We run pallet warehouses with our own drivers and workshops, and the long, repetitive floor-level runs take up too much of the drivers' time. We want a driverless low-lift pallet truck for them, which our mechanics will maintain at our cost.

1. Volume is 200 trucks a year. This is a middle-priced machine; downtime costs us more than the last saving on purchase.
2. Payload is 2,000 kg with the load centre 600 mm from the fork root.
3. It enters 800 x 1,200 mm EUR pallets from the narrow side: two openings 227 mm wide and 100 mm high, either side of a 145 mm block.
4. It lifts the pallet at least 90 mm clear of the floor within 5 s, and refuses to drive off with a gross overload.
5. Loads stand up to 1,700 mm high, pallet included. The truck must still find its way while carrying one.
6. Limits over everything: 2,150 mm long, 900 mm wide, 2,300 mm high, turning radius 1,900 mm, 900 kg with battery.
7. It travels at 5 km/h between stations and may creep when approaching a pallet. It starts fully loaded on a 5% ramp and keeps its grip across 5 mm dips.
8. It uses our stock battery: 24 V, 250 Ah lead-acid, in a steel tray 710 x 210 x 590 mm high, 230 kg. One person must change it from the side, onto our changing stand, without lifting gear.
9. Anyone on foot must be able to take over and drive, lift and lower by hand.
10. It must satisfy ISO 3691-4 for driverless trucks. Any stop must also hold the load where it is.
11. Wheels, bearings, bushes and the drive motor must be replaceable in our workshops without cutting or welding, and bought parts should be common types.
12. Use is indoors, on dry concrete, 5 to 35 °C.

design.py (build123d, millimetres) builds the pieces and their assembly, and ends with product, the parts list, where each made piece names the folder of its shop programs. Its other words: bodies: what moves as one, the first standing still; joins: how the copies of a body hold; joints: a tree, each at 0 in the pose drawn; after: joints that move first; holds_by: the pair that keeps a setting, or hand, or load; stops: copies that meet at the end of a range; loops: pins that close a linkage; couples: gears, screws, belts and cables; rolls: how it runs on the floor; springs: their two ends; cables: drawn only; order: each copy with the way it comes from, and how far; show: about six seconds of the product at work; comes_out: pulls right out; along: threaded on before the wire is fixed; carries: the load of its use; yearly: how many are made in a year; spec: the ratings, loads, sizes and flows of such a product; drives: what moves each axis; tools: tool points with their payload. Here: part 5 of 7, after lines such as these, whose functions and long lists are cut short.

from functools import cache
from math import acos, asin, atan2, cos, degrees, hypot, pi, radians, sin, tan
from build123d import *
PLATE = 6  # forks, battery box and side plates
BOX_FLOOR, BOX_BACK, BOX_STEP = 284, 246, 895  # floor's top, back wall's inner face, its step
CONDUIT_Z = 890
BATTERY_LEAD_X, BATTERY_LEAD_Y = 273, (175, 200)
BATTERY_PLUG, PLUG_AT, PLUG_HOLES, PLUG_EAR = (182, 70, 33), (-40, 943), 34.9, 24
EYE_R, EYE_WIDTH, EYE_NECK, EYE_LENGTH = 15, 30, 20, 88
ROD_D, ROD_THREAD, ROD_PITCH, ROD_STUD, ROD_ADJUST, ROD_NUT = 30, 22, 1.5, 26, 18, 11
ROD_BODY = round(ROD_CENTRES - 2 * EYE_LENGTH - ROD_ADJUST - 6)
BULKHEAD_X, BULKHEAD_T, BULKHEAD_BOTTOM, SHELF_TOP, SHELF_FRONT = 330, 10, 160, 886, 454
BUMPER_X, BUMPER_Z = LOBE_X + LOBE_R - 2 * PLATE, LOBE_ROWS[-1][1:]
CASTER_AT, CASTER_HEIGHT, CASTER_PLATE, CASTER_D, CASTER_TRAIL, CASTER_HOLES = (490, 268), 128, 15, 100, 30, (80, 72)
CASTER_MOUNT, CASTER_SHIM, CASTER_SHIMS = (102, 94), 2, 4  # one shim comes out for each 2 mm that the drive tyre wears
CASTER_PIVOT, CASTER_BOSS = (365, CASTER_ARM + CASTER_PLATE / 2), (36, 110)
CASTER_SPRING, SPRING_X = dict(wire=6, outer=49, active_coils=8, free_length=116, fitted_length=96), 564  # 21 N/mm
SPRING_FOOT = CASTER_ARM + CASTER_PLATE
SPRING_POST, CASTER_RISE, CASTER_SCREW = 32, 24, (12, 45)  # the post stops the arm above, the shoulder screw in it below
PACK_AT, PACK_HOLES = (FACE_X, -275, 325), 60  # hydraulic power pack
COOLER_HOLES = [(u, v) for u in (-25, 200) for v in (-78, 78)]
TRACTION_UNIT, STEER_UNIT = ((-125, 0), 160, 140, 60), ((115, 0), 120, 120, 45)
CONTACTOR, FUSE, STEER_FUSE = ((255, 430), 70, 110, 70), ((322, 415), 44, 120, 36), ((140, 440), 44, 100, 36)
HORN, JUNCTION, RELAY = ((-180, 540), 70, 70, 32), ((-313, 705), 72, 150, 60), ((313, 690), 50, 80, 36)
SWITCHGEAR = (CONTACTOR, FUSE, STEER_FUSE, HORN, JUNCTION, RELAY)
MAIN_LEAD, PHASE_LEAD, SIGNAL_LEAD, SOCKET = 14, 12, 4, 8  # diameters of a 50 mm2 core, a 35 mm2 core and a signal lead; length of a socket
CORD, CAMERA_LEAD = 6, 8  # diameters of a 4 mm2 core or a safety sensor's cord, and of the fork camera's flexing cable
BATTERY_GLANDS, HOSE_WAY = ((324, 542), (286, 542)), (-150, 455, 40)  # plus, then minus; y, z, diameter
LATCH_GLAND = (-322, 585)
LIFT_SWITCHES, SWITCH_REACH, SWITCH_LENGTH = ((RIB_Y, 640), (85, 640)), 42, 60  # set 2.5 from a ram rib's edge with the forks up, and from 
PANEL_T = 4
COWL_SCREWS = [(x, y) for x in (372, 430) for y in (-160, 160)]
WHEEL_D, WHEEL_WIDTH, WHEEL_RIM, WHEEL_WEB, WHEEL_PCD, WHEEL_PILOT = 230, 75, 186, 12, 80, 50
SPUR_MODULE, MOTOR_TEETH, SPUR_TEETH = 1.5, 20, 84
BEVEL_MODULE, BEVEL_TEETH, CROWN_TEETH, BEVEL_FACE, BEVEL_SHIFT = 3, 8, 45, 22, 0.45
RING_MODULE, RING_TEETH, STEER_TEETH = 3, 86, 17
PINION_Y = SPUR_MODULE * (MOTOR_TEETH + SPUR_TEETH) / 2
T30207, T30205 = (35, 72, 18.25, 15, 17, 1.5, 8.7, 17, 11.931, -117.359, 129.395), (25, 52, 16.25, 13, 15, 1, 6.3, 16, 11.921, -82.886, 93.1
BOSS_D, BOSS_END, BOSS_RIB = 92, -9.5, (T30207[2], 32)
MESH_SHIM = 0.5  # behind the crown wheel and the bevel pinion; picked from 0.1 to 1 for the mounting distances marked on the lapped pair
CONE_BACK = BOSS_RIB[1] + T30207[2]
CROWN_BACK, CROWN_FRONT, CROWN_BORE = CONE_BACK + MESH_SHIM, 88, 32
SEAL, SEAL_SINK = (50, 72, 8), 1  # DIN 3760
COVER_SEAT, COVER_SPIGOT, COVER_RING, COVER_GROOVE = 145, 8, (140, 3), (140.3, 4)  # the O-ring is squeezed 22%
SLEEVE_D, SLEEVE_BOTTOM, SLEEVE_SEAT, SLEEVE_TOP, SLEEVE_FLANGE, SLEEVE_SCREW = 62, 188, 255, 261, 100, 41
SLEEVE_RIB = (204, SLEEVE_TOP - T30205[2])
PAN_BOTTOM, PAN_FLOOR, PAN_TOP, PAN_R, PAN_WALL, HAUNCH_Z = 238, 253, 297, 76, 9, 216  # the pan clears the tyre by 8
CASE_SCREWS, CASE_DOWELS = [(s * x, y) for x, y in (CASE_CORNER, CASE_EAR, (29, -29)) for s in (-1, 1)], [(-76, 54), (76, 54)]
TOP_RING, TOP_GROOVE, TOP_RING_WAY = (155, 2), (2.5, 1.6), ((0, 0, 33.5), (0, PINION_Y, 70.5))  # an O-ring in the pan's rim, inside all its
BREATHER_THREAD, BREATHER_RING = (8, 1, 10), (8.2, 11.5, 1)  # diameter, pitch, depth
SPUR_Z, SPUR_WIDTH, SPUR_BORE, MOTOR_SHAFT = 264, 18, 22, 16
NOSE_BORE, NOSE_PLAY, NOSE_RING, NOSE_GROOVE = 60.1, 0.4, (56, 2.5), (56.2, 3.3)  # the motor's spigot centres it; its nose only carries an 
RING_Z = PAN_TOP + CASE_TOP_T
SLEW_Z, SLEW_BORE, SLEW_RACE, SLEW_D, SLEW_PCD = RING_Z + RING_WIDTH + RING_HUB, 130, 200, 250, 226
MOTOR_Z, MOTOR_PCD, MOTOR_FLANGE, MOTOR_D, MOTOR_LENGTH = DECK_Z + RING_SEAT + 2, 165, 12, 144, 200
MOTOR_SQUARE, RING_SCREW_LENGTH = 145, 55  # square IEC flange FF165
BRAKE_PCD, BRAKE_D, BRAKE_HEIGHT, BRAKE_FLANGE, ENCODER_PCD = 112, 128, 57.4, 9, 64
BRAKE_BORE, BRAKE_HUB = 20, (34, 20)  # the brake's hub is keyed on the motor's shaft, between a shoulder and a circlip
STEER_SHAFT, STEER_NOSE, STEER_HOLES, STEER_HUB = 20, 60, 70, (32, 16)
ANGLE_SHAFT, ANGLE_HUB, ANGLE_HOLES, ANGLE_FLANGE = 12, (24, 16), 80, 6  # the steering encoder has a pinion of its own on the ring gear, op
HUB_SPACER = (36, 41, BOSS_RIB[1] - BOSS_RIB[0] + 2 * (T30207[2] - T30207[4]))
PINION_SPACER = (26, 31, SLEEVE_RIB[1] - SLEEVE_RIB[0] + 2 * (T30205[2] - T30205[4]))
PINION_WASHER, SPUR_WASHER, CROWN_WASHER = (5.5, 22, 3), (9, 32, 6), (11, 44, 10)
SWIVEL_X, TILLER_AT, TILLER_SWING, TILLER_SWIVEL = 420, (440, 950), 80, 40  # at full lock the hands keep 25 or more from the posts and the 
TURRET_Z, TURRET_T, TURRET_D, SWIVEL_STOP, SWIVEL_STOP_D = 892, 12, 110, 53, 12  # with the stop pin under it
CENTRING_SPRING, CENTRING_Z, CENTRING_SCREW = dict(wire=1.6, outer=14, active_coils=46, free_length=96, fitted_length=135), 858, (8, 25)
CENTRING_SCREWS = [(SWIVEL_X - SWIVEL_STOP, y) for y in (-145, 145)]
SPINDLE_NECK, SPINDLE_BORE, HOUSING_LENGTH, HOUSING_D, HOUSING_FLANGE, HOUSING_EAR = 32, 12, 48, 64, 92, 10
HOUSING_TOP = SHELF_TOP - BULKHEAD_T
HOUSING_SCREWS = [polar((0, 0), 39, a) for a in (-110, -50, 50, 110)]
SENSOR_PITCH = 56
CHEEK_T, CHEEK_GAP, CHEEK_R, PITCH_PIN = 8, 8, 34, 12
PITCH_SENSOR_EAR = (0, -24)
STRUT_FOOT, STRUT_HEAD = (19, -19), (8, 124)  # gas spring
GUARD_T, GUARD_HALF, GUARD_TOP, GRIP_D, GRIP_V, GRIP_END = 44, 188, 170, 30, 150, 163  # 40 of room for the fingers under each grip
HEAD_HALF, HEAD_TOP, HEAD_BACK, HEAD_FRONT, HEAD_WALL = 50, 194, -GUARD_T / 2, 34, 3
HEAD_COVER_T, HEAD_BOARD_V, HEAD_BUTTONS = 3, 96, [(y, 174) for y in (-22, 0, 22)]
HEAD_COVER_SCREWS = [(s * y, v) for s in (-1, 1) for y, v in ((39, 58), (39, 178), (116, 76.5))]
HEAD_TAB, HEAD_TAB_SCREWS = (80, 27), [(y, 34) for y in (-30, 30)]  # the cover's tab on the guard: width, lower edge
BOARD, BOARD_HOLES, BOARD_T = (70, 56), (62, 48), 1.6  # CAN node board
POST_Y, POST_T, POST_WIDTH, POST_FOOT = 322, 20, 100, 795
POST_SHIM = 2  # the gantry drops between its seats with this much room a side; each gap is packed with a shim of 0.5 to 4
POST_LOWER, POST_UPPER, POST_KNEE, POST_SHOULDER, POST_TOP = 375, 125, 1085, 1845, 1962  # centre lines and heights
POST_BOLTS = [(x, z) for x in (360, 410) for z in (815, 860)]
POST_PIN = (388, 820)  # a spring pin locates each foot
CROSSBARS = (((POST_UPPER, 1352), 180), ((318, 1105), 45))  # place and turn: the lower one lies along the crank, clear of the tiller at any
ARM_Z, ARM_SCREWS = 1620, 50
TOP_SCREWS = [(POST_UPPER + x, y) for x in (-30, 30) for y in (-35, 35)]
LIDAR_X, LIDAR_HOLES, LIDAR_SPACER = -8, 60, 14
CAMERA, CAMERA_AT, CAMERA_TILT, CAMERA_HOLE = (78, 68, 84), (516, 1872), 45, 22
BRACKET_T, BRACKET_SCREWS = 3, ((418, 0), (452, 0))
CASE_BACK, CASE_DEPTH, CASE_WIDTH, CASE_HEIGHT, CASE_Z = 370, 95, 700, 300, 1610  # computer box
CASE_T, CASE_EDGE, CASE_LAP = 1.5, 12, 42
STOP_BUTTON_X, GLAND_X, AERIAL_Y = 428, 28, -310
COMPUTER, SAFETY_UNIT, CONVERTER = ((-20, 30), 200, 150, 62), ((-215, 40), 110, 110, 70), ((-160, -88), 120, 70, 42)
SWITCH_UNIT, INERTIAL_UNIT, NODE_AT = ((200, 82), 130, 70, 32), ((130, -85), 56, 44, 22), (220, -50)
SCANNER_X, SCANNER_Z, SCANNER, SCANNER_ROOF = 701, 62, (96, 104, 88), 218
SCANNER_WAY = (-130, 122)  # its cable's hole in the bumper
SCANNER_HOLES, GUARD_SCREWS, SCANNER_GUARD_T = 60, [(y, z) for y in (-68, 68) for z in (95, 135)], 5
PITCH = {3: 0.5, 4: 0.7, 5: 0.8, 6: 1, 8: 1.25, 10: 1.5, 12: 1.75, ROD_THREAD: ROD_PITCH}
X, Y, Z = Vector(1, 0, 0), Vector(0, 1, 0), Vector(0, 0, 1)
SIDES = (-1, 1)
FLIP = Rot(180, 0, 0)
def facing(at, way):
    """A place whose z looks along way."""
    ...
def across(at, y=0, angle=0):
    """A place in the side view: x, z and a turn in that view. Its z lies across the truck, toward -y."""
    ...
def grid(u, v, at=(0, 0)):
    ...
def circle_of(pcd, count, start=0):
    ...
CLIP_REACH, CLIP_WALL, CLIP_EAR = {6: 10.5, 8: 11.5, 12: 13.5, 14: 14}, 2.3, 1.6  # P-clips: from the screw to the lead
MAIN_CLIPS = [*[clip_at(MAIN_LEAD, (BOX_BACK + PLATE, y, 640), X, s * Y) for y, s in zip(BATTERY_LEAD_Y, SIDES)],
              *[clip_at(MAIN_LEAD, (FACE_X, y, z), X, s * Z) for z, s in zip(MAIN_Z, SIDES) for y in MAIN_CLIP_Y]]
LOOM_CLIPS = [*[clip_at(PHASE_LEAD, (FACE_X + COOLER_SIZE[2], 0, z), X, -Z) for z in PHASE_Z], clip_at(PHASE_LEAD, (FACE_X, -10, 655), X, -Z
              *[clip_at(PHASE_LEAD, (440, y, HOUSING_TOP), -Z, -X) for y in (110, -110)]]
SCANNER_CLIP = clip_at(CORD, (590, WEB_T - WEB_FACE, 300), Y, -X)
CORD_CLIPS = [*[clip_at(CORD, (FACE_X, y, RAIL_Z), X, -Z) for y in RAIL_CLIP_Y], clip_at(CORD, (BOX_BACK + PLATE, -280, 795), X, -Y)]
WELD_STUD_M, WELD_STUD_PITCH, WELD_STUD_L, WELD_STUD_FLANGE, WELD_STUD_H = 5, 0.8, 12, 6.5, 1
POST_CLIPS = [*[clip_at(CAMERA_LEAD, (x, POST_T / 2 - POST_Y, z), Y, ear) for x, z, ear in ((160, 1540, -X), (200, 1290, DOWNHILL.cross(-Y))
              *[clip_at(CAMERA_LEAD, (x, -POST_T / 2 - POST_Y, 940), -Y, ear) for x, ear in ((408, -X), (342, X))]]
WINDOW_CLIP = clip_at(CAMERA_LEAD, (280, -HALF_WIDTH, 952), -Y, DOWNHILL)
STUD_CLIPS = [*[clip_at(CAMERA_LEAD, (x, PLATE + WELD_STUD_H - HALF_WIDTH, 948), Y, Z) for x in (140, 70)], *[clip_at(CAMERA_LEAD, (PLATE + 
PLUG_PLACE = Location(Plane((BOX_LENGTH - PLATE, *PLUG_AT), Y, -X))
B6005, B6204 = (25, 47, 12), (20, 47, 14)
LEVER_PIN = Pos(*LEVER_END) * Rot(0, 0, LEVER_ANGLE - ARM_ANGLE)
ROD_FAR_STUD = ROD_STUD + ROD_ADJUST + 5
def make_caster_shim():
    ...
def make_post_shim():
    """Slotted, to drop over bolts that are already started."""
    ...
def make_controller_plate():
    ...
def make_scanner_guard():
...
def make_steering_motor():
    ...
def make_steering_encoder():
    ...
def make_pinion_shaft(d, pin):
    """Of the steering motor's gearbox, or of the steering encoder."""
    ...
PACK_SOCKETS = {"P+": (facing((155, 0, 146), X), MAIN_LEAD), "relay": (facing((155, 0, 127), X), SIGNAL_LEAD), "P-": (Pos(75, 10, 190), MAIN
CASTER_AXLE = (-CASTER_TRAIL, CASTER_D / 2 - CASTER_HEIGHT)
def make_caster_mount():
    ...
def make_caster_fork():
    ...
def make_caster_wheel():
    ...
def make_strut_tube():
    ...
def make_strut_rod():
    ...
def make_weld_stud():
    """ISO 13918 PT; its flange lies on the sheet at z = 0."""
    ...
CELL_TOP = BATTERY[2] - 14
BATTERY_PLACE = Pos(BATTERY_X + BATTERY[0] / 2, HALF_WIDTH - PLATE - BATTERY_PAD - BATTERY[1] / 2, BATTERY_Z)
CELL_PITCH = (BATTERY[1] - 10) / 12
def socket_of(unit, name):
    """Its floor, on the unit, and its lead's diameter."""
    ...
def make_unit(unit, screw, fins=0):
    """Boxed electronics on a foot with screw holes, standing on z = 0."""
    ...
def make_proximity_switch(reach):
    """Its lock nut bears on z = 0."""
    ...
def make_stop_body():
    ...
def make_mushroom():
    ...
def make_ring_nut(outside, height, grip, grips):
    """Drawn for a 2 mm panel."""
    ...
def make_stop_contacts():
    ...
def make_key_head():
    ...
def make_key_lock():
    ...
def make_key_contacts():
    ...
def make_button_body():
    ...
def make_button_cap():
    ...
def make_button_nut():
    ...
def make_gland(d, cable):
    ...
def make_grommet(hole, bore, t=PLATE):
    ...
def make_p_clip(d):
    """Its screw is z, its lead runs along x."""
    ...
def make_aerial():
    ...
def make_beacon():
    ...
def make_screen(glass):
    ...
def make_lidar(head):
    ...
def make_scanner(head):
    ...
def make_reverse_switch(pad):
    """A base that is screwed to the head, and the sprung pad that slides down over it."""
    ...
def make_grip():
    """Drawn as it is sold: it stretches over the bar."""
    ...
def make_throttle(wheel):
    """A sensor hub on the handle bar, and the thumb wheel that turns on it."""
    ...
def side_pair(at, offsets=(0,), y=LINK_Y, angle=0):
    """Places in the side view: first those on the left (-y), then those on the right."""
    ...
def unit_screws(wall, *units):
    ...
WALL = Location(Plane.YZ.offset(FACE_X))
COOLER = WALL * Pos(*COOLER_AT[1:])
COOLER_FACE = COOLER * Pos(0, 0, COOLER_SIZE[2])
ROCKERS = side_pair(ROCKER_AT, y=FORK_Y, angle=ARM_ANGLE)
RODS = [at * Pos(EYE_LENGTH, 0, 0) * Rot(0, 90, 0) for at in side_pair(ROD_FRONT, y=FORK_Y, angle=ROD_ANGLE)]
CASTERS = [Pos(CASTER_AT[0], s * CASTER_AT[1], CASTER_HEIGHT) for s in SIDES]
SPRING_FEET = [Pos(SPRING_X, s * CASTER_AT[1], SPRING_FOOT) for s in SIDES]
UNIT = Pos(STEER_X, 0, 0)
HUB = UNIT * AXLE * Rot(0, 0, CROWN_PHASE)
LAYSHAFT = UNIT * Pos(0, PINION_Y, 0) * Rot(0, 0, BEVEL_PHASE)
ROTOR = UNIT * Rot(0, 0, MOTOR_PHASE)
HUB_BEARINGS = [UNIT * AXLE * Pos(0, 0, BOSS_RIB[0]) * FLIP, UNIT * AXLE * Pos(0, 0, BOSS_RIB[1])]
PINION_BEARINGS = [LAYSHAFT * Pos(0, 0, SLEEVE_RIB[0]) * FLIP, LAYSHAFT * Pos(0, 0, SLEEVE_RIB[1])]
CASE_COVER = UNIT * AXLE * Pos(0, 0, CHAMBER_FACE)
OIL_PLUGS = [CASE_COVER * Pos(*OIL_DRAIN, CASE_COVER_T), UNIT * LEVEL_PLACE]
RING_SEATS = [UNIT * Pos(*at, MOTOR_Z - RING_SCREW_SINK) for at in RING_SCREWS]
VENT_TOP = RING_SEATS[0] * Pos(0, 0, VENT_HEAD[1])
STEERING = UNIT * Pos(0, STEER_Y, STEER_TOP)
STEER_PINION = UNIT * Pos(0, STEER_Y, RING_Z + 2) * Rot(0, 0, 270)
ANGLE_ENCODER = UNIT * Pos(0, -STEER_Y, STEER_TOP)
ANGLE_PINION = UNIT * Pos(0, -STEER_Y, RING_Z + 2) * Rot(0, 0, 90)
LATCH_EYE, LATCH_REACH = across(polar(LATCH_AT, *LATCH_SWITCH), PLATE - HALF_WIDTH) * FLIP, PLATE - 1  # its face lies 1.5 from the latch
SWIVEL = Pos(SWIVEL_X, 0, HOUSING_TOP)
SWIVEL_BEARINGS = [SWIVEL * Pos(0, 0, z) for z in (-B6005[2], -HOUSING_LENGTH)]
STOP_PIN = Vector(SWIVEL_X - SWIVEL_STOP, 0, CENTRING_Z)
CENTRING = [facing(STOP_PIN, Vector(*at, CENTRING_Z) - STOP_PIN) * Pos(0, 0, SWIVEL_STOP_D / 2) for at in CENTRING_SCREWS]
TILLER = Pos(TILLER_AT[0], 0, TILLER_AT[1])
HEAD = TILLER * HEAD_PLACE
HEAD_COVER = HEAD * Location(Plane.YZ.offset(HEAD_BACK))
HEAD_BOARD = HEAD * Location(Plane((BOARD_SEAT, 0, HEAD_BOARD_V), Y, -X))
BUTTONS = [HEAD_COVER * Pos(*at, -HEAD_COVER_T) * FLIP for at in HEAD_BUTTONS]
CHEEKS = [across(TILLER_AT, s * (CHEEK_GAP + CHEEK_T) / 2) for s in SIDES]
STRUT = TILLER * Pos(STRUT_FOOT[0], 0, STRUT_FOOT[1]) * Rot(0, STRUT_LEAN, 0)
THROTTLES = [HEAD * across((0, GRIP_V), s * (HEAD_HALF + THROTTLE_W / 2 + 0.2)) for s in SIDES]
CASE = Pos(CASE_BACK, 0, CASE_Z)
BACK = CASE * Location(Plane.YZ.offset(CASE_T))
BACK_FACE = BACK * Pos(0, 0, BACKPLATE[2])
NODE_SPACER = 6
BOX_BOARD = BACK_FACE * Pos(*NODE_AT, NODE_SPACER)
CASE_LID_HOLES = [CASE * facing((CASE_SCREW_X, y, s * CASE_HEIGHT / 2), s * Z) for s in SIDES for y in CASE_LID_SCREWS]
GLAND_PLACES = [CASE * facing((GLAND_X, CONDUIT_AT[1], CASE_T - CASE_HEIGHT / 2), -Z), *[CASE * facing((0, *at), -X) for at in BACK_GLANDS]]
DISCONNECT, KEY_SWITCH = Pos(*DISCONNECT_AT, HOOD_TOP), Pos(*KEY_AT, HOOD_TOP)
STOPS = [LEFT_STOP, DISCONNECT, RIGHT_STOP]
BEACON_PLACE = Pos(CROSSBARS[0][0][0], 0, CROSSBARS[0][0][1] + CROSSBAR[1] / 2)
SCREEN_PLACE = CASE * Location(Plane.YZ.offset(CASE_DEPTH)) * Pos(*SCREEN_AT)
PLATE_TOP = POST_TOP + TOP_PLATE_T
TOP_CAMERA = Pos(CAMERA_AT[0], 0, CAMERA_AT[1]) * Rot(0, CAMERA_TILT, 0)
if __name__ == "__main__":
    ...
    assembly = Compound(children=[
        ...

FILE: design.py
        *[at * Pos(0, 0, CASTER_RISE) * FLIP * make_shoulder_screw(*CASTER_SCREW) for at in SPRING_FEET],  # Caster stop screw
        *[at * Pos(0, 0, k * CASTER_SHIM) * make_caster_shim() for at in CASTERS for k in range(CASTER_SHIMS)],  # Caster shim
        *[at * make_caster_mount() for at in CASTERS],  # Caster mount
        *[at * make_caster_fork() for at in CASTERS],  # Caster fork
        *[at * across(CASTER_AXLE) * make_caster_wheel() for at in CASTERS],  # Caster wheel
        *[at * Pos(*hole, -5) * FLIP * make_screw("ISO4017", 8, 25) for at in CASTERS for hole in grid(*CASTER_HOLES)],  # Caster bolt
        UNIT * make_gear_case(),  # Gear case-1
        CASE_COVER * make_case_cover(),  # Case cover-1
        UNIT * Pos(0, 0, PAN_TOP) * make_case_top(),  # Case top-1
        *[CASE_COVER * Pos(*at, CASE_COVER_T) * make_screw("ISO7380", 6, 16) for at in COVER_SCREWS],  # Case cover screw
        CASE_COVER * Pos(0, 0, COVER_RING_Z) * make_o_ring(*COVER_RING),  # Cover seal-1
        *[at * Pos(0, 0, 1.5) * make_screw_plug() for at in OIL_PLUGS],  # Oil plug
        *[at * make_ring(12.2, 15.5, 1.5) for at in OIL_PLUGS],  # Plug ring
        UNIT * Pos(0, 0, PAN_TOP - TOP_GROOVE[1] / 2) * make_top_seal(),  # Top seal-1
        RING_SEATS[0] * make_vent_screw(),  # Vent screw-1
        VENT_TOP * make_ring(*BREATHER_RING),  # Breather ring-1
        VENT_TOP * Pos(0, 0, BREATHER_RING[2]) * make_breather(),  # Breather-1
        *[UNIT * Pos(*at, RING_Z) * make_screw("ISO10642", 8, 30) for at in CASE_SCREWS],  # Case top screw
        *[UNIT * Pos(*at, PAN_TOP - 12) * make_dowel(8, 40) for at in CASE_DOWELS],  # Case dowel
        UNIT * Pos(0, 0, RING_Z) * make_ring_gear(),  # Ring gear-1
        UNIT * Pos(0, 0, SLEW_Z) * make_slewing_ring(True),  # Slewing outer ring-1
        UNIT * Pos(0, 0, SLEW_Z) * make_slewing_ring(False),  # Slewing inner ring-1
        *[UNIT * Pos(*at, STEER_TOP) * make_screw("ISO4762", 10, 40) for at in circle_of(SLEW_PCD, 6)],  # Slewing screw
        UNIT * make_motor_stator(),  # Motor stator-1
        ROTOR * make_motor_rotor(),  # Motor rotor-1
        UNIT * Pos(0, 0, NOSE_RING_Z) * make_o_ring(*NOSE_RING),  # Nose seal-1
        *[at * make_screw("ISO4762", 10, RING_SCREW_LENGTH) for at in RING_SEATS[1:]],  # Ring screw
        *[UNIT * Pos(*at, MOTOR_Z + MOTOR_FLANGE) * make_screw("ISO4762", 10, 75) for at in MOTOR_BOLTS],  # Motor screw
        UNIT * Pos(0, 0, MOTOR_TOP) * make_brake_magnet(),  # Brake magnet-1
        ROTOR * Pos(0, 0, BRAKE_SEAT) * make_brake_disc(),  # Brake disc-1
        ROTOR * Pos(BRAKE_BORE / 2 - BRAKE_KEY[3], 0, BRAKE_KEY[0]) * make_key(6, 6, 18),  # Brake key-1
        ROTOR * Pos(0, 0, BRAKE_SEAT + BRAKE_HUB[1]) * make_circlip(20),  # Brake circlip-1
        *[UNIT * Pos(*at, BRAKE_TOP) * make_screw("ISO4762", 6, 70) for at in circle_of(BRAKE_PCD, 3)],  # Brake screw
        UNIT * Pos(0, 0, BRAKE_TOP) * make_encoder(10, ENCODER_PCD),  # Motor encoder-1
        *[UNIT * Pos(*at, BRAKE_TOP + 3) * make_screw("ISO4762", 4, 10) for at in circle_of(ENCODER_PCD, 2, 90)],  # Encoder screw
        ROTOR * Pos(0, 0, SPUR_Z - 1) * make_motor_pinion(),  # Motor pinion-1
        ROTOR * Pos(MOTOR_SHAFT / 2 - MOTOR_KEY[3], 0, MOTOR_KEY[0]) * make_key(5, 5, 16),  # Motor key-1
        ROTOR * Pos(0, 0, SPUR_Z - 1 - PINION_WASHER[2]) * make_pinion_washer(),  # Pinion washer-1
        ROTOR * Pos(0, 0, SPUR_Z - 1 - PINION_WASHER[2]) * FLIP * make_screw("ISO4762", 5, 12),  # Pinion screw-1
        LAYSHAFT * Pos(0, 0, SLEEVE_TOP) * make_spur_wheel(),  # Spur wheel-1
        LAYSHAFT * Pos(SPUR_BORE / 2 - SPUR_KEY[3], 0, SPUR_KEY[0]) * make_key(6, 6, 18),  # Spur key-1
        LAYSHAFT * Pos(0, 0, SPUR_Z + SPUR_WIDTH) * make_spur_washer(),  # Spur washer-1
        LAYSHAFT * Pos(0, 0, SPUR_Z + SPUR_WIDTH + SPUR_WASHER[2]) * make_screw("ISO4017", 8, 20),  # Spur bolt-1
        LAYSHAFT * Pos(0, 0, (sum(SLEEVE_RIB) - PINION_SPACER[2]) / 2) * make_pinion_spacer(),  # Pinion spacer-1
        HUB * Pos(0, 0, (sum(BOSS_RIB) - HUB_SPACER[2]) / 2) * make_hub_spacer(),  # Hub spacer-1
        LAYSHAFT * make_bevel_pinion(),  # Bevel pinion-1
        LAYSHAFT * Pos(0, 0, PINION_SHOULDER) * make_ring(25.1, 35, MESH_SHIM),  # Pinion shim-1
        HUB * Pos(0, 0, CONE_BACK) * make_ring(32.1, 45, MESH_SHIM),  # Crown shim-1
        HUB * Pos(0, 0, PINION_Y) * make_crown_wheel(),  # Crown wheel-1
        UNIT * Pos(0, PINION_Y, 0) * make_pinion_sleeve(),  # Pinion sleeve-1
        *[UNIT * Pos(s * SLEEVE_SCREW, PINION_Y, SLEEVE_TOP) * make_screw("ISO10642", 6, 16) for s in SIDES],  # Sleeve screw
        *[at * make_taper_ring(T30205, True) for at in PINION_BEARINGS],  # Pinion bearing cup
        *[at * make_taper_ring(T30205, False) for at in PINION_BEARINGS],  # Pinion bearing cone
        *[at * make_taper_ring(T30207, True) for at in HUB_BEARINGS],  # Hub bearing cup
        *[at * make_taper_ring(T30207, False) for at in HUB_BEARINGS],  # Hub bearing cone
        HUB * make_wheel_shaft(),  # Wheel shaft-1
        HUB * Pos(CROWN_BORE / 2 - CROWN_KEY[3], 0, CROWN_KEY[0]) * make_key(10, 8, 32),  # Crown key-1
        HUB * Pos(0, 0, CROWN_FRONT) * make_crown_washer(),  # Crown washer-1
        HUB * Pos(0, 0, CROWN_FRONT + CROWN_WASHER[2]) * make_screw("ISO4017", 10, 25),  # Crown bolt-1
        UNIT * AXLE * Pos(0, 0, BOSS_END + SEAL_SINK) * make_shaft_seal(),  # Hub seal-1
        HUB * make_wheel_centre(),  # Wheel centre-1
        HUB * make_tread(WHEEL_RIM, WHEEL_D, WHEEL_WIDTH),  # Drive tyre-1
        *[HUB * Pos(*at, -WHEEL_WIDTH / 2) * FLIP * make_screw("ISO4017", 10, 25) for at in WHEEL_BOLTS],  # Wheel bolt
        STEERING * make_steering_motor(),  # Steering motor-1
        STEERING * Rot(0, 0, 270) * make_pinion_shaft(STEER_SHAFT, 6),  # Steering output-1
        STEER_PINION * make_steering_pinion(),  # Steering pinion-1
        STEER_PINION * facing((-15, 0, STEER_PIN_Z), X) * make_ring(3.6, 6, 30),  # Pinion spring pin-1
        *[STEERING * Pos(*at, 10) * make_screw("ISO7380", 8, 25) for at in grid(STEER_HOLES, STEER_HOLES)],  # Steering screw
        ANGLE_ENCODER * make_steering_encoder(),  # Steering encoder-1
        ANGLE_ENCODER * Rot(0, 0, 90) * make_pinion_shaft(ANGLE_SHAFT, 4),  # Encoder shaft-1
        ANGLE_PINION * make_encoder_pinion(),  # Encoder pinion-1
        ANGLE_PINION * facing((-11, 0, STEER_PIN_Z), X) * make_ring(2.4, 4, 22),  # Encoder spring pin-1
        *[ANGLE_ENCODER * Pos(*at, ANGLE_FLANGE) * make_screw("ISO4762", 6, 16) for at in circle_of(ANGLE_HOLES, 2)],  # Steering encoder screw
        *[WALL * Pos(*at) * make_proximity_switch(SWITCH_REACH) for at in LIFT_SWITCHES],  # Proximity switch
        COOLER * make_controller_plate(),  # Controller plate-1
        *[COOLER_FACE * Pos(*at) * make_screw("ISO4762", 6, 16) for at in COOLER_HOLES],  # Plate screw
        COOLER_FACE * Pos(*TRACTION_UNIT[0]) * make_unit(TRACTION_UNIT, 5),  # Traction controller-1
        COOLER_FACE * Pos(*STEER_UNIT[0]) * make_unit(STEER_UNIT, 5),  # Steering driver-1
        *[at * make_screw("ISO4762", 5, 10) for at in unit_screws(COOLER_FACE, TRACTION_UNIT, STEER_UNIT)],  # Controller screw
        WALL * Pos(*CONTACTOR[0]) * make_unit(CONTACTOR, 6),  # Contactor-1
        WALL * Pos(*FUSE[0]) * make_unit(FUSE, 6),  # Main fuse-1
        WALL * Pos(*STEER_FUSE[0]) * make_unit(STEER_FUSE, 6),  # Steering fuse-1
        WALL * Pos(*HORN[0]) * make_unit(HORN, 6),  # Horn-1
        WALL * Pos(*JUNCTION[0]) * make_unit(JUNCTION, 6),  # Junction box-1
        WALL * Pos(*RELAY[0]) * make_unit(RELAY, 6),  # Control relay-1
        *[at * make_screw("ISO7380", 6, 12) for at in unit_screws(WALL, *SWITCHGEAR)],  # Switchgear screw
        *[at * make_p_clip(MAIN_LEAD) for at in MAIN_CLIPS],  # Main clip
        *[at * make_p_clip(PHASE_LEAD) for at in LOOM_CLIPS],  # Loom clip
        SCANNER_CLIP * make_p_clip(CORD),  # Scanner clip-1
        *[at * make_p_clip(CORD) for at in CORD_CLIPS],  # Cord clip
        *[at * Pos(0, 0, CLIP_EAR) * make_screw("ISO7380", 5, 8) for at in [*MAIN_CLIPS, *LOOM_CLIPS, SCANNER_CLIP, *CORD_CLIPS]],  # Clip screw
        *[at * make_p_clip(CAMERA_LEAD) for at in [*POST_CLIPS, WINDOW_CLIP, *STUD_CLIPS]],  # Cable clip
        *[at * Pos(0, 0, CLIP_EAR) * make_screw("ISO7380", 5, 8) for at in [*POST_CLIPS, WINDOW_CLIP]],  # Cable clip screw
        *[at * Pos(0, 0, -WELD_STUD_H) * make_weld_stud() for at in STUD_CLIPS],  # Clip stud
        *[at * Pos(0, 0, CLIP_EAR) * make_lock_nut() for at in STUD_CLIPS],  # Clip nut
        Pos() * make_drive_cover(),  # Drive cover-1
        Pos() * make_top_cowl(),  # Top cowl-1
        Pos(0, 0, SHELF_TOP) * make_top_panel(),  # Top panel-1
        *[at * make_screw("ISO7380", 5, 12) for at in HOOD_SCREWS],  # Cover screw
        *[Pos(*at, COWL_SEAT) * make_screw("ISO7380", 5, 14) for at in COWL_SCREWS],  # Cowl screw
        *[at * make_stop_body() for at in STOPS],  # Stop button body
        *[at * make_mushroom() for at in STOPS],  # Stop button head
        *[at * Pos(0, 0, 2 - t) * make_ring_nut(29, 6, 2.9, 29) for at, t in zip(STOPS, (CASE_T, PANEL_T, CASE_T))],  # Stop button nut
        *[at * make_stop_contacts() for at in STOPS],  # Stop button contacts
        KEY_SWITCH * make_key_head(),  # Key switch head-1
        KEY_SWITCH * make_key_lock(),  # Key switch lock-1
        KEY_SWITCH * Pos(0, 0, 2 - PANEL_T) * make_ring_nut(28.6, 5, 2.4, 29.2),  # Key switch nut-1
        KEY_SWITCH * make_key_contacts(),  # Key switch contacts-1
        Pos() * make_scanner_guard(),  # Scanner guard-1
        *[facing((BUMPER_X + PLATE + SCANNER_GUARD_T, *at), X) * make_screw("ISO4017", 6, 12) for at in GUARD_SCREWS],  # Guard bolt
        Pos(SCANNER_X, 0, SCANNER_Z) * make_scanner(False),  # Scanner body-1
        Pos(SCANNER_X, 0, SCANNER_Z) * make_scanner(True),  # Scanner optics-1
        *[Pos(SCANNER_X, s * SCANNER_HOLES / 2, SCANNER_Z - SCANNER_GUARD_T) * FLIP * make_screw("ISO7380", 6, 14) for s in SIDES],  # Scanner screw
        SWIVEL * make_swivel_housing(),  # Swivel housing-1
        *[SWIVEL * Pos(*at, -HOUSING_EAR) * FLIP * make_screw("ISO4762", 6, 16) for at in HOUSING_SCREWS],  # Housing screw
        *[at * make_ball_ring(B6005, True) for at in SWIVEL_BEARINGS],  # Swivel bearing outer ring
        *[at * make_ball_ring(B6005, False) for at in SWIVEL_BEARINGS],  # Swivel bearing inner ring
        SWIVEL * Pos(0, 0, B6005[2] - HOUSING_LENGTH) * make_swivel_spacer(),  # Swivel spacer-1
        SWIVEL * make_tiller_spindle(),  # Tiller spindle-1
        Pos(SWIVEL_X, 0, TURRET_Z) * make_tiller_turret(),  # Tiller turret-1
        *[at * make_tiller_cheek() for at in CHEEKS],  # Tiller cheek
        SWIVEL * Pos(0, 0, -HOUSING_LENGTH - 1.35) * make_circlip(25),  # Spindle circlip-1
        Pos(STOP_PIN.X, 0, TURRET_Z + TURRET_T - STOP_PIN_LENGTH) * make_swivel_stop(),  # Swivel stop-1
        *[Pos(*at, HOUSING_TOP) * FLIP * make_shoulder_screw(*CENTRING_SCREW) for at in CENTRING_SCREWS],  # Centring screw
        *[at * make_centring_spring() for at in CENTRING],  # Centring spring

        SWIVEL * Pos(0, 0, -HOUSING_LENGTH) * FLIP * make_encoder(B6005[0], SENSOR_PITCH),  # Tiller sensor-1
        *[SWIVEL * Pos(*at, -HOUSING_LENGTH - 3) * FLIP * make_screw("ISO4762", 4, 10) for at in circle_of(SENSOR_PITCH, 2, 90)],  # Sensor screw
        *[at * Pos(0, 0, -CHEEK_T / 2) * make_ring(12, 14, 8) for at in CHEEKS],  # Cheek bush
        TILLER * make_tiller_arm(),  # Tiller arm-1
        HEAD * make_tiller_head(),  # Tiller head-1
        HEAD * across((0, GRIP_V)) * make_handle_bar(),  # Handle bar-1
        *[HEAD * facing((0, s * GRIP_START, GRIP_V), s * Y) * make_grip() for s in SIDES],  # Grip
        HEAD_COVER * make_head_cover(),  # Head cover-1
        TILLER * facing((0, -40, 0), Y) * make_dowel(12, 80),  # Pitch pin-1
        *[TILLER * facing((PITCH_STOP_AT[0], s * 6, PITCH_STOP_AT[1]), s * Y) * make_dowel(10, 32) for s in SIDES],  # Pitch stop
        TILLER * facing((STRUT_FOOT[0], -12, STRUT_FOOT[1]), Y) * make_dowel(6, 24),  # Strut foot pin-1
        TILLER * facing((STRUT_HEAD[0], -STRUT_PIN / 2, STRUT_HEAD[1]), Y) * make_dowel(6, 60),  # Strut head pin-1
        across(TILLER_AT, -CHEEK_GAP / 2) * make_pitch_sensor(),  # Pitch sensor-1
        CHEEKS[0] * Pos(*PITCH_SENSOR_EAR, CHEEK_T / 2) * make_screw("ISO10642", 4, 14),  # Pitch sensor screw-1
        STRUT * make_strut_tube(),  # Gas spring tube-1
        STRUT * make_strut_rod(),  # Gas spring rod-1
        *[TILLER * at * make_screw("ISO10642", 6, 40) for at in GRIP_SCREWS],  # Grip screw
        *[HEAD_COVER * Pos(*at, -HEAD_COVER_T) * FLIP * make_screw("TAPPING", 2.9, 13) for at in HEAD_COVER_SCREWS],  # Head cover screw
        *[HEAD_COVER * Pos(*at, -HEAD_COVER_T) * FLIP * make_screw("ISO7380", 4, 10) for at in HEAD_TAB_SCREWS],  # Head tab screw
        HEAD * REVERSE_PLACE * make_reverse_switch(False),  # Reverse switch-1
        HEAD * REVERSE_PLACE * make_reverse_switch(True),  # Reverse pad-1
        HEAD * REVERSE_PLACE * Pos(0, 0, 2 - HEAD_WALL) * make_button_nut(),  # Reverse pad nut-1
        *[at * make_throttle(False) for at in THROTTLES],  # Throttle hub
        *[at * make_throttle(True) for at in THROTTLES],  # Throttle wheel
        *[at * make_button_body() for at in BUTTONS],  # Button body
        *[at * make_button_cap() for at in BUTTONS],  # Button cap
        *[at * Pos(0, 0, 2 - HEAD_COVER_T) * make_button_nut() for at in BUTTONS],  # Button nut
        *[at * make_node_board() for at in [BOX_BOARD, HEAD_BOARD]],  # Node board
        *[HEAD_BOARD * Pos(*at, BOARD_T) * make_screw("TAPPING", 2.9, 9.5) for at in grid(*BOARD_HOLES)],  # Head board screw
        Pos() * make_left_post(),  # Left post-1
        Pos() * make_right_post(),  # Right post-1
        *[across(at, 0, turn) * make_crossbar() for at, turn in CROSSBARS],  # Crossbar
        BEACON_PLACE * make_beacon(),  # Beacon-1
        *[at * make_box_arm() for at in side_pair((CASE_BACK, ARM_Z), y=POST_Y)],  # Box arm
        *[facing((x, s * (POST_Y - POST_T / 2), z), -s * Y) * make_screw("ISO4017", 12, 40) for s in SIDES for x, z in POST_BOLTS],  # Post bolt
        *[at * make_post_shim() for at in side_pair((0, 0), y=POST_Y + (POST_T + POST_SHIM) / 2)],  # Post shim
        *[facing((POST_PIN[0], s * (POST_Y - POST_T / 2 + 1), POST_PIN[1]), s * Y) * make_ring(5, 8, 40) for s in SIDES],  # Post pin
        Pos(0, 0, POST_TOP) * make_top_plate(),  # Top plate-1
        *[Pos(*at, PLATE_TOP) * make_screw("ISO7380", 8, 25) for at in TOP_SCREWS],  # Top plate screw
        Pos(LIDAR_X, 0, PLATE_TOP + LIDAR_SPACER) * make_lidar(False),  # Lidar base-1
        Pos(LIDAR_X, 0, PLATE_TOP + LIDAR_SPACER) * make_lidar(True),  # Lidar optics-1
        *[Pos(*at, PLATE_TOP) * make_ring(5.3, 10, LIDAR_SPACER) for at in LIDAR_SCREWS],  # Lidar spacer
        *[Pos(*at, POST_TOP) * FLIP * make_screw("ISO4762", 5, 30) for at in LIDAR_SCREWS],  # Lidar screw
        Pos() * make_camera_bracket(),  # Camera bracket-1
        *[Pos(*at, POST_TOP - BRACKET_T) * FLIP * make_screw("ISO7380", 6, 10) for at in BRACKET_SCREWS],  # Bracket screw
        *[TOP_CAMERA * facing((x, s * (CAMERA[1] / 2 + BRACKET_T), 0), s * Y) * make_screw("ISO4762", 5, 10) for s in SIDES for x in (0, -CAMERA_HOLE)],  # Camera screw
        CASE * make_computer_box(),  # Computer box-1
        CASE * make_box_front(),  # Box front-1
        BACK * make_backplate(),  # Backplate-1
        *[BACK_FACE * Pos(*at) * make_screw("ISO4762", 8, 20) for at in CASE_FIXINGS],  # Box bolt
        *[at * Pos(0, 0, -2 * CASE_T) * FLIP * make_clinch_nut() for at in CASE_LID_HOLES],  # Clinch nut
        *[at * make_screw("ISO7380", 4, 8) for at in CASE_LID_HOLES],  # Box front screw
        BACK_FACE * Pos(*COMPUTER[0]) * make_unit(COMPUTER, 4, 14),  # Computer-1
        BACK_FACE * Pos(*SAFETY_UNIT[0]) * make_unit(SAFETY_UNIT, 4),  # Safety controller-1
        BACK_FACE * Pos(*CONVERTER[0]) * make_unit(CONVERTER, 4, 8),  # Converter-1
        BACK_FACE * Pos(*SWITCH_UNIT[0]) * make_unit(SWITCH_UNIT, 4),  # Network switch-1
        BACK_FACE * Pos(*INERTIAL_UNIT[0]) * make_unit(INERTIAL_UNIT, 4),  # Inertial sensor-1
        *[at * make_screw("ISO4762", 4, 8) for at in unit_screws(BACK_FACE, *BOX_UNITS)],  # Unit screw
        *[BACK_FACE * Pos(*at) * make_ring(3.2, 6, NODE_SPACER) for at in grid(*BOARD_HOLES, NODE_AT)],  # Board spacer
        *[BACK_FACE * Pos(*at, NODE_SPACER + BOARD_T) * make_screw("ISO4762", 3, 12) for at in grid(*BOARD_HOLES, NODE_AT)],  # Board screw
        SCREEN_PLACE * make_screen(False),  # Touchscreen-1
        SCREEN_PLACE * make_screen(True),  # Screen glass-1
        GLAND_PLACES[0] * make_gland(32, 20.2),  # Main gland-1
        GLAND_PLACES[0] * Pos(0, 0, -CASE_T - 5) * make_nut(32, 41, 5),  # Main gland nut-1
        GLAND_PLACES[1] * make_gland(16, CAMERA_LEAD + 0.2),  # Camera gland-1
        GLAND_PLACES[1] * Pos(0, 0, -CASE_T - 5) * make_nut(16, 22, 5),  # Camera gland nut-1
        GLAND_PLACES[2] * make_gland(16, 12.4),  # Mast gland-1
        GLAND_PLACES[2] * Pos(0, 0, -CASE_T - 5) * make_nut(16, 22, 5),  # Mast gland nut-1
        facing((BUMPER_X, *SCANNER_WAY), X) * make_grommet(18, 12.5),  # Lead grommet-1
        facing((0, 0, CONDUIT_Z), X) * make_grommet(28, 16.2),  # Conduit grommet-1
        *[Pos(BATTERY_LEAD_X, y, BOX_STEP) * make_grommet(20, 14.5) for y in BATTERY_LEAD_Y],  # Battery grommet
        *[WALL * Pos(*at) * make_gland(25, MAIN_LEAD + 0.2) for at in BATTERY_GLANDS],  # Battery gland
        WALL * Pos(*LATCH_GLAND) * make_gland(16, CORD + 0.2),  # Latch gland-1
        facing((BULKHEAD_X, *HOSE_WAY[:2]), X) * make_grommet(HOSE_WAY[2], 32, BULKHEAD_T),  # Hose grommet-1
        CASE * Pos(GLAND_X, AERIAL_Y, CASE_HEIGHT / 2 - CASE_T) * make_aerial(),  # Aerial-1
        CASE * Pos(GLAND_X, AERIAL_Y, CASE_HEIGHT / 2 - 2 * CASE_T - 2) * make_nut(6.3, 9, 2),  # Aerial nut-1
    ])

S355, C45, CRMO, CASE_STEEL, DC01, ALU = "structural steel S355", "steel C45", "alloy steel 42CrMo4", "case-hardening steel 16MnCr5", "steel DC01", "aluminium 6061-T6"
RED, BLACK, GREY, DARK, ZINC, STEEL, TREAD = "#b3201b paint", "#181a19 paint", "#4d5153 plastic", "#1b1c1d plastic", "zinc steel", "ground steel", "#b99a6b plastic"
COUNTS = {"Frame web": 2, "Caster plate": 2, "Crank lug": 4, "Link bracket": 4, "Ram foot": 2, "Post seat": 2, "Steering stop": 2, "Bulkhead rib": 2, "Gap guard": 2, "Keel": 2,
          "Fork": 2, "Fork tip": 2, "Ram rib": 2, "Link lug": 4, "Fork stiffener": 4, "Fork screw": 4, "Battery guide": 2, "Plug screw": 2, "Hinge leaf": 2, "Lid leaf": 2, "Hinge screw": 4,
          "Lid screw": 4, "Lid washer": 4, "Lid nut": 4, "Fork bracket screw": 2, "Camera": 2, "Fork camera screw": 2, "Crank arm": 2, "Crank finger": 4, "Crank bush": 2,
          "Arm bush": 2, "Crank circlip": 2, "Upper link": 2, "Link bush": 4, "Lift pin": 3, "Lift circlip": 3, "Ram spacer": 2, "Link pin": 4, "Link circlip": 4, "Lever pin": 2,
          "Lever spring pin": 2, "Rod pin": 2, "Rod circlip": 2, "Push rod": 2, "Rod eye": 4, "Eye bush": 4, "Rod nut": 2, "Rocker": 2, "Rocker bush": 4, "Rocker pin": 2,
          "Tip spring pin": 2, "Roller axle": 2, "Axle circlip": 4, "Roller core": 2, "Roller tyre": 2, "Roller bearing outer ring": 4, "Roller bearing inner ring": 4,
          "Roller spacer": 2, "Roller shim": 4, "Pack bolt": 2, "Caster mount": 2, "Caster fork": 2, "Caster wheel": 2, "Caster bolt": 8, "Case cover screw": 6, "Oil plug": 2,
          "Plug ring": 2, "Case top screw": 6, "Case dowel": 2, "Slewing screw": 6, "Ring screw": 3, "Motor screw": 4, "Brake screw": 3, "Encoder screw": 2, "Sleeve screw": 2,
          "Pinion bearing cup": 2, "Pinion bearing cone": 2, "Hub bearing cup": 2, "Hub bearing cone": 2, "Wheel bolt": 5, "Steering screw": 4, "Plate screw": 4,
          "Controller screw": 8, "Switchgear screw": 12, "Cover screw": 4, "Cowl screw": 4, "Stop button body": 3, "Stop button head": 3, "Stop button nut": 3,
          "Stop button contacts": 3, "Guard bolt": 4, "Scanner screw": 2, "Housing screw": 4, "Swivel bearing outer ring": 2, "Swivel bearing inner ring": 2, "Tiller cheek": 2,
          "Sensor screw": 2, "Cheek bush": 2, "Grip": 2, "Pitch stop": 2, "Grip screw": 2, "Head cover screw": 6, "Head tab screw": 2, "Throttle hub": 2, "Throttle wheel": 2,
          "Button body": 3, "Button cap": 3, "Button nut": 3, "Node board": 2, "Head board screw": 4, "Crossbar": 2, "Box arm": 2, "Post bolt": 8, "Top plate screw": 4,
          "Lidar spacer": 4, "Lidar screw": 4, "Bracket screw": 2, "Camera screw": 4, "Box bolt": 4, "Clinch nut": 6, "Box front screw": 6, "Unit screw": 18, "Board spacer": 4,
          "Board screw": 4, "Battery grommet": 2, "Battery gland": 2, "Caster lug": 2, "Spring seat": 2, "Spring post": 2, "Caster boss": 2, "Caster bush": 4, "Caster pin": 2,
          "Caster circlip": 2, "Caster spring": 2, "Caster stop screw": 2, "Ball unit cup": 8, "Ball unit ball": 8, "Battery pad": 2, "Post shim": 2, "Post pin": 2,
          "Centring screw": 2, "Centring spring": 2, "Proximity switch": 2, "Main clip": 6, "Loom clip": 6, "Clip screw": 16, "Crank shim": 2, "Lift shim": 4, "Pin shim": 8, "Pin keeper": 12,
          "Caster shim": 2 * CASTER_SHIMS, "Cover stay": 2, "Steering encoder screw": 2, "Cord clip": 3, "Cable clip": 10, "Cable clip screw": 6, "Clip stud": 4, "Clip nut": 4}


def these(*names):
    """Copies by name: "Fork" is all of them, "Link pin-1,2" those two."""
    found = []
    for name in names:
        piece, _, numbers = name.partition("-")
        found += [f"{piece}-{k}" for k in (numbers.split(",") if numbers else range(1, COUNTS.get(piece, 1) + 1))]
    return found


def made(name, material, finish, **more):
    return {"folder": name.lower().replace(" ", "_"), "material": material, "finish": finish, **more}


def bought(name, finish, grams, material, **more):
    return {"bought": name, "finish": finish, "grams": grams, "material": material, **more}


def thread(d, at, way, length, male=False, pitch=None):
    return {"male": male, "d": d, "pitch": pitch or PITCH[d], "from": list(at), "to": list(Vector(at) + way * length)}


def shoulder_thread(d):
    m, length, _, relief, *_ = SHOULDERS[d]
    return thread(m, (0, 0, -relief), -Z, length - relief, True)


def joined(how, *pairs):
    """Each pair is two names; the longer list is shared out evenly over the shorter."""
    found = []
    for a, b in pairs:
        a, b = these(a), these(b)
        n = max(len(a), len(b))
        found += [[a[k * len(a) // n], b[k * len(b) // n], how] for k in range(n)]
    return found


def hinge(name, on, moves, at, axis=Y, **more):
    return {"name": name, "type": "hinge", "on": on, "moves": moves, "at": list(at), "axis": list(axis), **more}


def button(name, on, at, travel):
    return {"name": name, "type": "slide", "on": on, "moves": name, "at": list(at.position), "axis": list(looks(at, -Z)), "range": [0, travel]}


def spot(at, y=0):
    return [at[0], y, at[1]]


def put(way, travel, *names, **more):
    return {"put": [c for n in names for c in ([n] if n[0] == "@" else these(n))], "from": list(way), "travel": travel, **more}


def led(path, *names):
    return {"put": [c for n in names for c in ([n] if n[0] == "@" else these(n))], "path": [list(move) for move in path]}


def group(name, first, *steps):
    return {"group": name, "steps": [{"put": these(*first.split(" + "))}, *steps]}


def looks(at, way=Z):
    """Where a direction of that place points."""
    return (at * Pos(way)).position - at.position


CAMERA_THREADS = [*[thread(5, (s * CAMERA_HOLE, 0, -CAMERA[2] / 2), Z, 10) for s in SIDES], *[thread(5, (x, s * CAMERA[1] / 2, 0), -s * Y, 10) for x in (0, -CAMERA_HOLE) for s in SIDES]]
HANDS = (("left", -1, 1), ("right", 1, 2))  # name, side, copy number
LID_SWING = 41
POLES = [BATTERY_PLACE * Pos(-62, s * 5.5 * CELL_PITCH, CELL_TOP + 20) for s in (1, -1)]  # the lugs on them: plus, minus
UNIT_PLACES = {unit: wall * Pos(*unit[0]) for wall, units in ((COOLER_FACE, (TRACTION_UNIT, STEER_UNIT)), (WALL, SWITCHGEAR), (BACK_FACE, BOX_UNITS)) for unit in units}
ROD_WAY = looks(RODS[0])
BEVEL_RATIO, SPUR_RATIO, RING_RATIO = CROWN_TEETH / BEVEL_TEETH, SPUR_TEETH / MOTOR_TEETH, RING_TEETH / STEER_TEETH


def caster_meets(reach, z, face):
    """The swing at which a face of the arm meets the edge of a stop."""
    dx, dz = SPRING_X + reach - CASTER_PIVOT[0], z - CASTER_PIVOT[1]
    return round(degrees(atan2(dz, dx) - asin(face / hypot(dx, dz))), 2)


CASTER_SWING = [caster_meets(SHOULDERS[CASTER_SCREW[0]][4] / 2, SPRING_FOOT + CASTER_RISE - CASTER_SCREW[1], -CASTER_PLATE / 2), caster_meets(SPRING_POST / 2, SPRING_FOOT + CASTER_RISE, CASTER_PLATE / 2)]


def leaves(at):
    """A lead's start in a socket, and its mouth."""
    return [(*(at * Pos(0, 0, z)).position, looks(at)) for z in (0, SOCKET)]


def enters(at):
    return [(*stop[:3], -stop[3]) for stop in leaves(at)[::-1]]


def port(unit, name):
    return UNIT_PLACES[unit] * socket_of(unit, name)[0]


def pack_port(name):
    return Pos(*PACK_AT) * PACK_SOCKETS[name][0]


def clipped(at, d, way, seat=None):
    """Where a lead passes through a P-clip; four signal leads share one, each in its seat."""
    u, v = (0, 0) if seat is None else grid(SIGNAL_LEAD + 0.1, SIGNAL_LEAD + 0.1)[seat]
    return (*(at * Pos(0, CLIP_REACH[d] + u, d / 2 + CLIP_WALL + v)).position, way)


def lead(d, *way, finish="black rubber"):
    """A cable through points; a body's name holds for the points after it, and a point may end in its direction."""
    body, stops = "frame", []
    for item in (stop for part in way for stop in (part if isinstance(part, list) else [part])):
        if isinstance(item, str):
            body = item
        else:
            stops.append((body, Vector(*item[:3]), item[3] if len(item) > 3 else None))
    heading = lambda k: (stops[k][1] - stops[max(k - 1, 0)][1]).normalized() + (stops[k + 1][1] - stops[k][1]).normalized()
    return {"d": d, "finish": finish, "through": [[b, list(at), list((heading(k) if to is None else to).normalized())] for k, (b, at, to) in enumerate(stops)]}


def at_head(x, y, v, way=None):
    return (*(HEAD * Pos(x, y, v)).position, looks(HEAD, way) if way else None)


def at_gland(k, x, u=0, v=0, way=X):
    """A place in line with a gland in the computer box's back."""
    return (*(GLAND_PLACES[k].position + Vector(x, u, v)), way)


def at_plug(end, pole):
    length, width, height = BATTERY_PLUG
    return (*(PLUG_PLACE * Pos(end * (length / 2 - 4), -pole * width / 4, height / 2)).position, Y)


def plugged(board, plug, along):
    """A lead's end in a plug on a node board."""
    return (*(board * Pos(plug[0] + along, plug[1], 8)).position, looks(board, -Z))


def leg(side, k):
    """Rocker, roller and push rod of one fork, built on the bench."""
    two, near, far = f"-{2 * k - 1},{2 * k}", f"-{2 * k}", f"-{2 * k - 1}"
    return [
        group(f"{side} roller", f"Roller core-{k} + Roller tyre-{k}",
              put(-Y, 20, "Roller bearing outer ring" + near, "Roller bearing inner ring" + near), put(Y, 80, f"Roller spacer-{k}"),
              put(Y, 20, "Roller bearing outer ring" + far, "Roller bearing inner ring" + far)),
        group(f"{side} rod", f"Push rod-{k}", put(ROD_WAY, 60, f"Rod nut-{k}"), put(-ROD_WAY, 40, "Rod eye" + far), put(ROD_WAY, 40, "Rod eye" + near), put(Y, 40, "Eye bush" + two)),
        group(f"{side} leg", f"Rocker-{k}", put(-Y, 30, "Rocker bush" + near), put(Y, 30, "Rocker bush" + far), put(-Z, 100, f"@{side} roller"), put(-Z, 80, "Roller shim" + two),
              put(Y, 140, f"Roller axle-{k}"), put(-Y, 10, "Axle circlip" + far), put(Y, 10, "Axle circlip" + near),
              put(Z, 60, f"@{side} rod"), put(Y, 110, f"Lever pin-{k}"), put(looks(ROCKERS[0] * LEVER_PIN, -Y), 35, f"Lever spring pin-{k}")),
    ]


def pinned(name, k, shim, way):
    return [put(way, 70, f"{name} pin-{k}"), put(-way, 12, shim), put(-way, 12, f"{name} circlip-{k}")]


product = {
    "name": "Driverless 2 t pallet truck",
    "yearly": 200,
    "pieces": {
        "Bulkhead": made("Bulkhead", S355, RED),
        "Left side plate": made("Left side plate", S355, RED),
        "Right side plate": made("Right side plate", S355, RED),
        "Bumper": made("Bumper", S355, RED),
        "Deck": made("Deck", S355, RED),
        "Frame web": made("Frame web", S355, RED),
        "Caster lug": made("Caster lug", S355, RED),
        "Spring seat": made("Spring seat", S355, RED),
        "Spring post": made("Spring post", S355, RED),
        "Crank lug": made("Crank lug", S355, RED),
        "Link bracket": made("Link bracket", S355, RED),
        "Ram foot": made("Ram foot", S355, RED),
        "Post seat": made("Post seat", S355, RED),
        "Steering stop": made("Steering stop", S355, RED),
        "Bulkhead rib": made("Bulkhead rib", S355, RED),
        "Gap guard": made("Gap guard", S355, RED),
        "Cover stay": made("Cover stay", S355, RED),
        "Battery box": made("Battery box", S355, RED),
        "Back wall": made("Back wall", S355, RED),
        "Battery floor": made("Battery floor", S355, RED),
        "Keel": made("Keel", S355, RED),
        "Fork": made("Fork", S355, RED),
        "Fork tip": made("Fork tip", "cast steel", RED),
        "Ram rib": made("Ram rib", S355, RED),
        "Link lug": made("Link lug", S355, RED),
        "Fork stiffener": made("Fork stiffener", S355, RED),
        "Fork screw": {"bought": "ISO4017 M10x16"},
        "Heel plate": made("Heel plate", S355, RED),
        "Battery guide": made("Battery guide", S355, RED),
        "Lift flag": made("Lift flag", S355, RED),
        "Latch nut": bought("square weld nut DIN 928 M8", RED, 7, "mild steel S235", threads=[thread(8, (0, 0, 0), Z, 6.5)]),
        "Ball unit cup": bought("ball transfer unit, 22 steel ball in a 36 cup with rim, 130 kg", ZINC, 128, "steel"),
        "Ball unit ball": bought("ball transfer unit, 22 steel ball in a 36 cup with rim, 130 kg", STEEL, 43.5, "bearing steel"),
        "Battery pad": {"bought": "FOOT 30x3"},
        "Battery tray": bought("traction battery 24 V 250 Ah, 12 lead-acid cells 2 PzS in a steel tray", RED, 34000, "steel"),
        "Battery cells": bought("traction battery 24 V 250 Ah, 12 lead-acid cells 2 PzS in a steel tray", DARK, 196000, "lead and PP"),
        "Battery handle": bought("traction battery 24 V 250 Ah, 12 lead-acid cells 2 PzS in a steel tray", BLACK, 350, "steel"),
        "Battery plug": bought("two-pole battery connector 350 A, keyed for 24 V, both halves", "red plastic", 640, "PC"),
        "Plug screw": {"bought": "ISO4762 M6x30"},
        "Battery latch": made("Battery latch", S355, RED),
        "Latch screw": bought("shoulder screw 10 x 16, M8, ISO 7379, 12.9", STEEL, 24.1, "alloy steel 42CrMo4", threads=[shoulder_thread(10)]),
        "Latch stop": {"bought": "ISO2338 8x20"},
        "Latch switch": bought("inductive safety switch M12 x 1, two channels, PL d, range 4 mm, 24 V, with lock nut", "nickel", 30, "brass", threads=[thread(12, (0, 0, 0), -Z, LATCH_REACH, True, 1)]),
        "Battery lid": made("Battery lid", "ABS", DARK),
        "Lid lip": made("Lid lip", "ABS", DARK),
        "Hinge leaf": bought("torque hinge, constant friction 1.5 N m, die-cast leaves 50 x 25, countersunk M5", BLACK, 71, "zinc alloy"),
        "Lid leaf": bought("torque hinge, constant friction 1.5 N m, die-cast leaves 50 x 25, countersunk M5", BLACK, 49, "zinc alloy"),
        "Hinge screw": {"bought": "ISO10642 M5x12"},
        "Lid screw": {"bought": "ISO10642 M5x20"},
        "Lid washer": {"bought": "ISO7089 M5"},
        "Lid nut": {"bought": "ISO7040 M5"},
        "Fork camera bracket": made("Fork camera bracket", S355, BLACK),
        "Fork bracket screw": {"bought": "ISO7380 M6x12"},
        "Camera": bought("3D time-of-flight camera, 24 V 10 W, Ethernet", BLACK, 760, "aluminium", threads=CAMERA_THREADS),
        "Fork camera screw": {"bought": "ISO4762 M5x12"},
        "Crank tube": made("Crank tube", S355, BLACK),
        "Crank arm": made("Crank arm", S355, BLACK),
        "Crank finger": made("Crank finger", S355, BLACK),
        "Crank bush": bought("wrapped composite bush 30 x 34 x 30", "tin-plated steel", 44, "mild steel strip with sintered bronze and PTFE lining"),
        "Arm bush": bought("wrapped composite bush 25 x 28 x 20", "tin-plated steel", 19, "mild steel strip with sintered bronze and PTFE lining"),
        "Crank shaft": made("Crank shaft", CRMO, STEEL),
        "Crank circlip": bought("shaft circlip DIN 471 30 x 1.5, groove 28.6 x 1.6", "blackened spring steel", 3.3, "spring steel", flexible=True),
        "Upper link": made("Upper link", S355, BLACK),
        "Link bush": bought("wrapped composite bush 20 x 23 x 20", "tin-plated steel", 15, "mild steel strip with sintered bronze and PTFE lining"),
        "Lift pin": made("Lift pin", CRMO, ZINC),
        "Lift circlip": bought("shaft circlip DIN 471 25 x 1.2, groove 23.9 x 1.3", "blackened spring steel", 1.9, "spring steel", flexible=True),
        "Ram pin": made("Ram pin", CRMO, ZINC),
        "Pin keeper": made("Pin keeper", S355, RED),
        "Ram circlip": bought("shaft circlip DIN 471 25 x 1.2, groove 23.9 x 1.3", "blackened spring steel", 1.9, "spring steel", flexible=True),
        "Ram spacer": made("Ram spacer", S355, ZINC),
        "Link pin": made("Link pin", CRMO, ZINC),
        "Link circlip": bought("shaft circlip DIN 471 20 x 1.2, groove 19 x 1.3", "blackened spring steel", 1.3, "spring steel", flexible=True),
        "Lever pin": made("Lever pin", CRMO, ZINC),
        "Lever spring pin": bought("slotted spring pin ISO 8752 5 x 28, heavy duty", "oiled spring steel", 2.6, "spring steel"),
        "Rod pin": made("Rod pin", CRMO, ZINC),
        "Rod circlip": bought("shaft circlip DIN 471 20 x 1.2, groove 19 x 1.3", "blackened spring steel", 1.3, "spring steel", flexible=True),
        "Push rod": made("Push rod", C45, BLACK, threads=[thread(ROD_THREAD, (0, 0, -3), -Z, ROD_STUD - 3, True), thread(ROD_THREAD, (0, 0, ROD_BODY + 3), Z, ROD_FAR_STUD - 3, True)]),
        "Rod eye": made("Rod eye", CRMO, ZINC, threads=[thread(ROD_THREAD, (EYE_LENGTH, 0, 0), -X, ROD_STUD + 5)]),
        "Eye bush": bought("wrapped composite bush 20 x 23 x 30", "tin-plated steel", 23, "mild steel strip with sintered bronze and PTFE lining"),
        "Rod nut": bought("thin hexagon lock nut DIN 439 M22 x 1.5", ZINC, 48, "steel", threads=[thread(ROD_THREAD, (0, 0, 0), Z, ROD_NUT)]),
        "Rocker": made("Rocker", CRMO, BLACK),
        "Rocker bush": bought("wrapped composite bush 20 x 23 x 20", "tin-plated steel", 15, "mild steel strip with sintered bronze and PTFE lining"),
        "Rocker pin": made("Rocker pin", CRMO, ZINC),
        "Tip spring pin": bought("slotted spring pin ISO 8752 5 x 40, heavy duty", "oiled spring steel", 3.7, "spring steel"),
        "Roller axle": made("Roller axle", CRMO, ZINC),
        "Axle circlip": bought("shaft circlip DIN 471 20 x 1.2, groove 19 x 1.3", "blackened spring steel", 1.3, "spring steel", flexible=True),
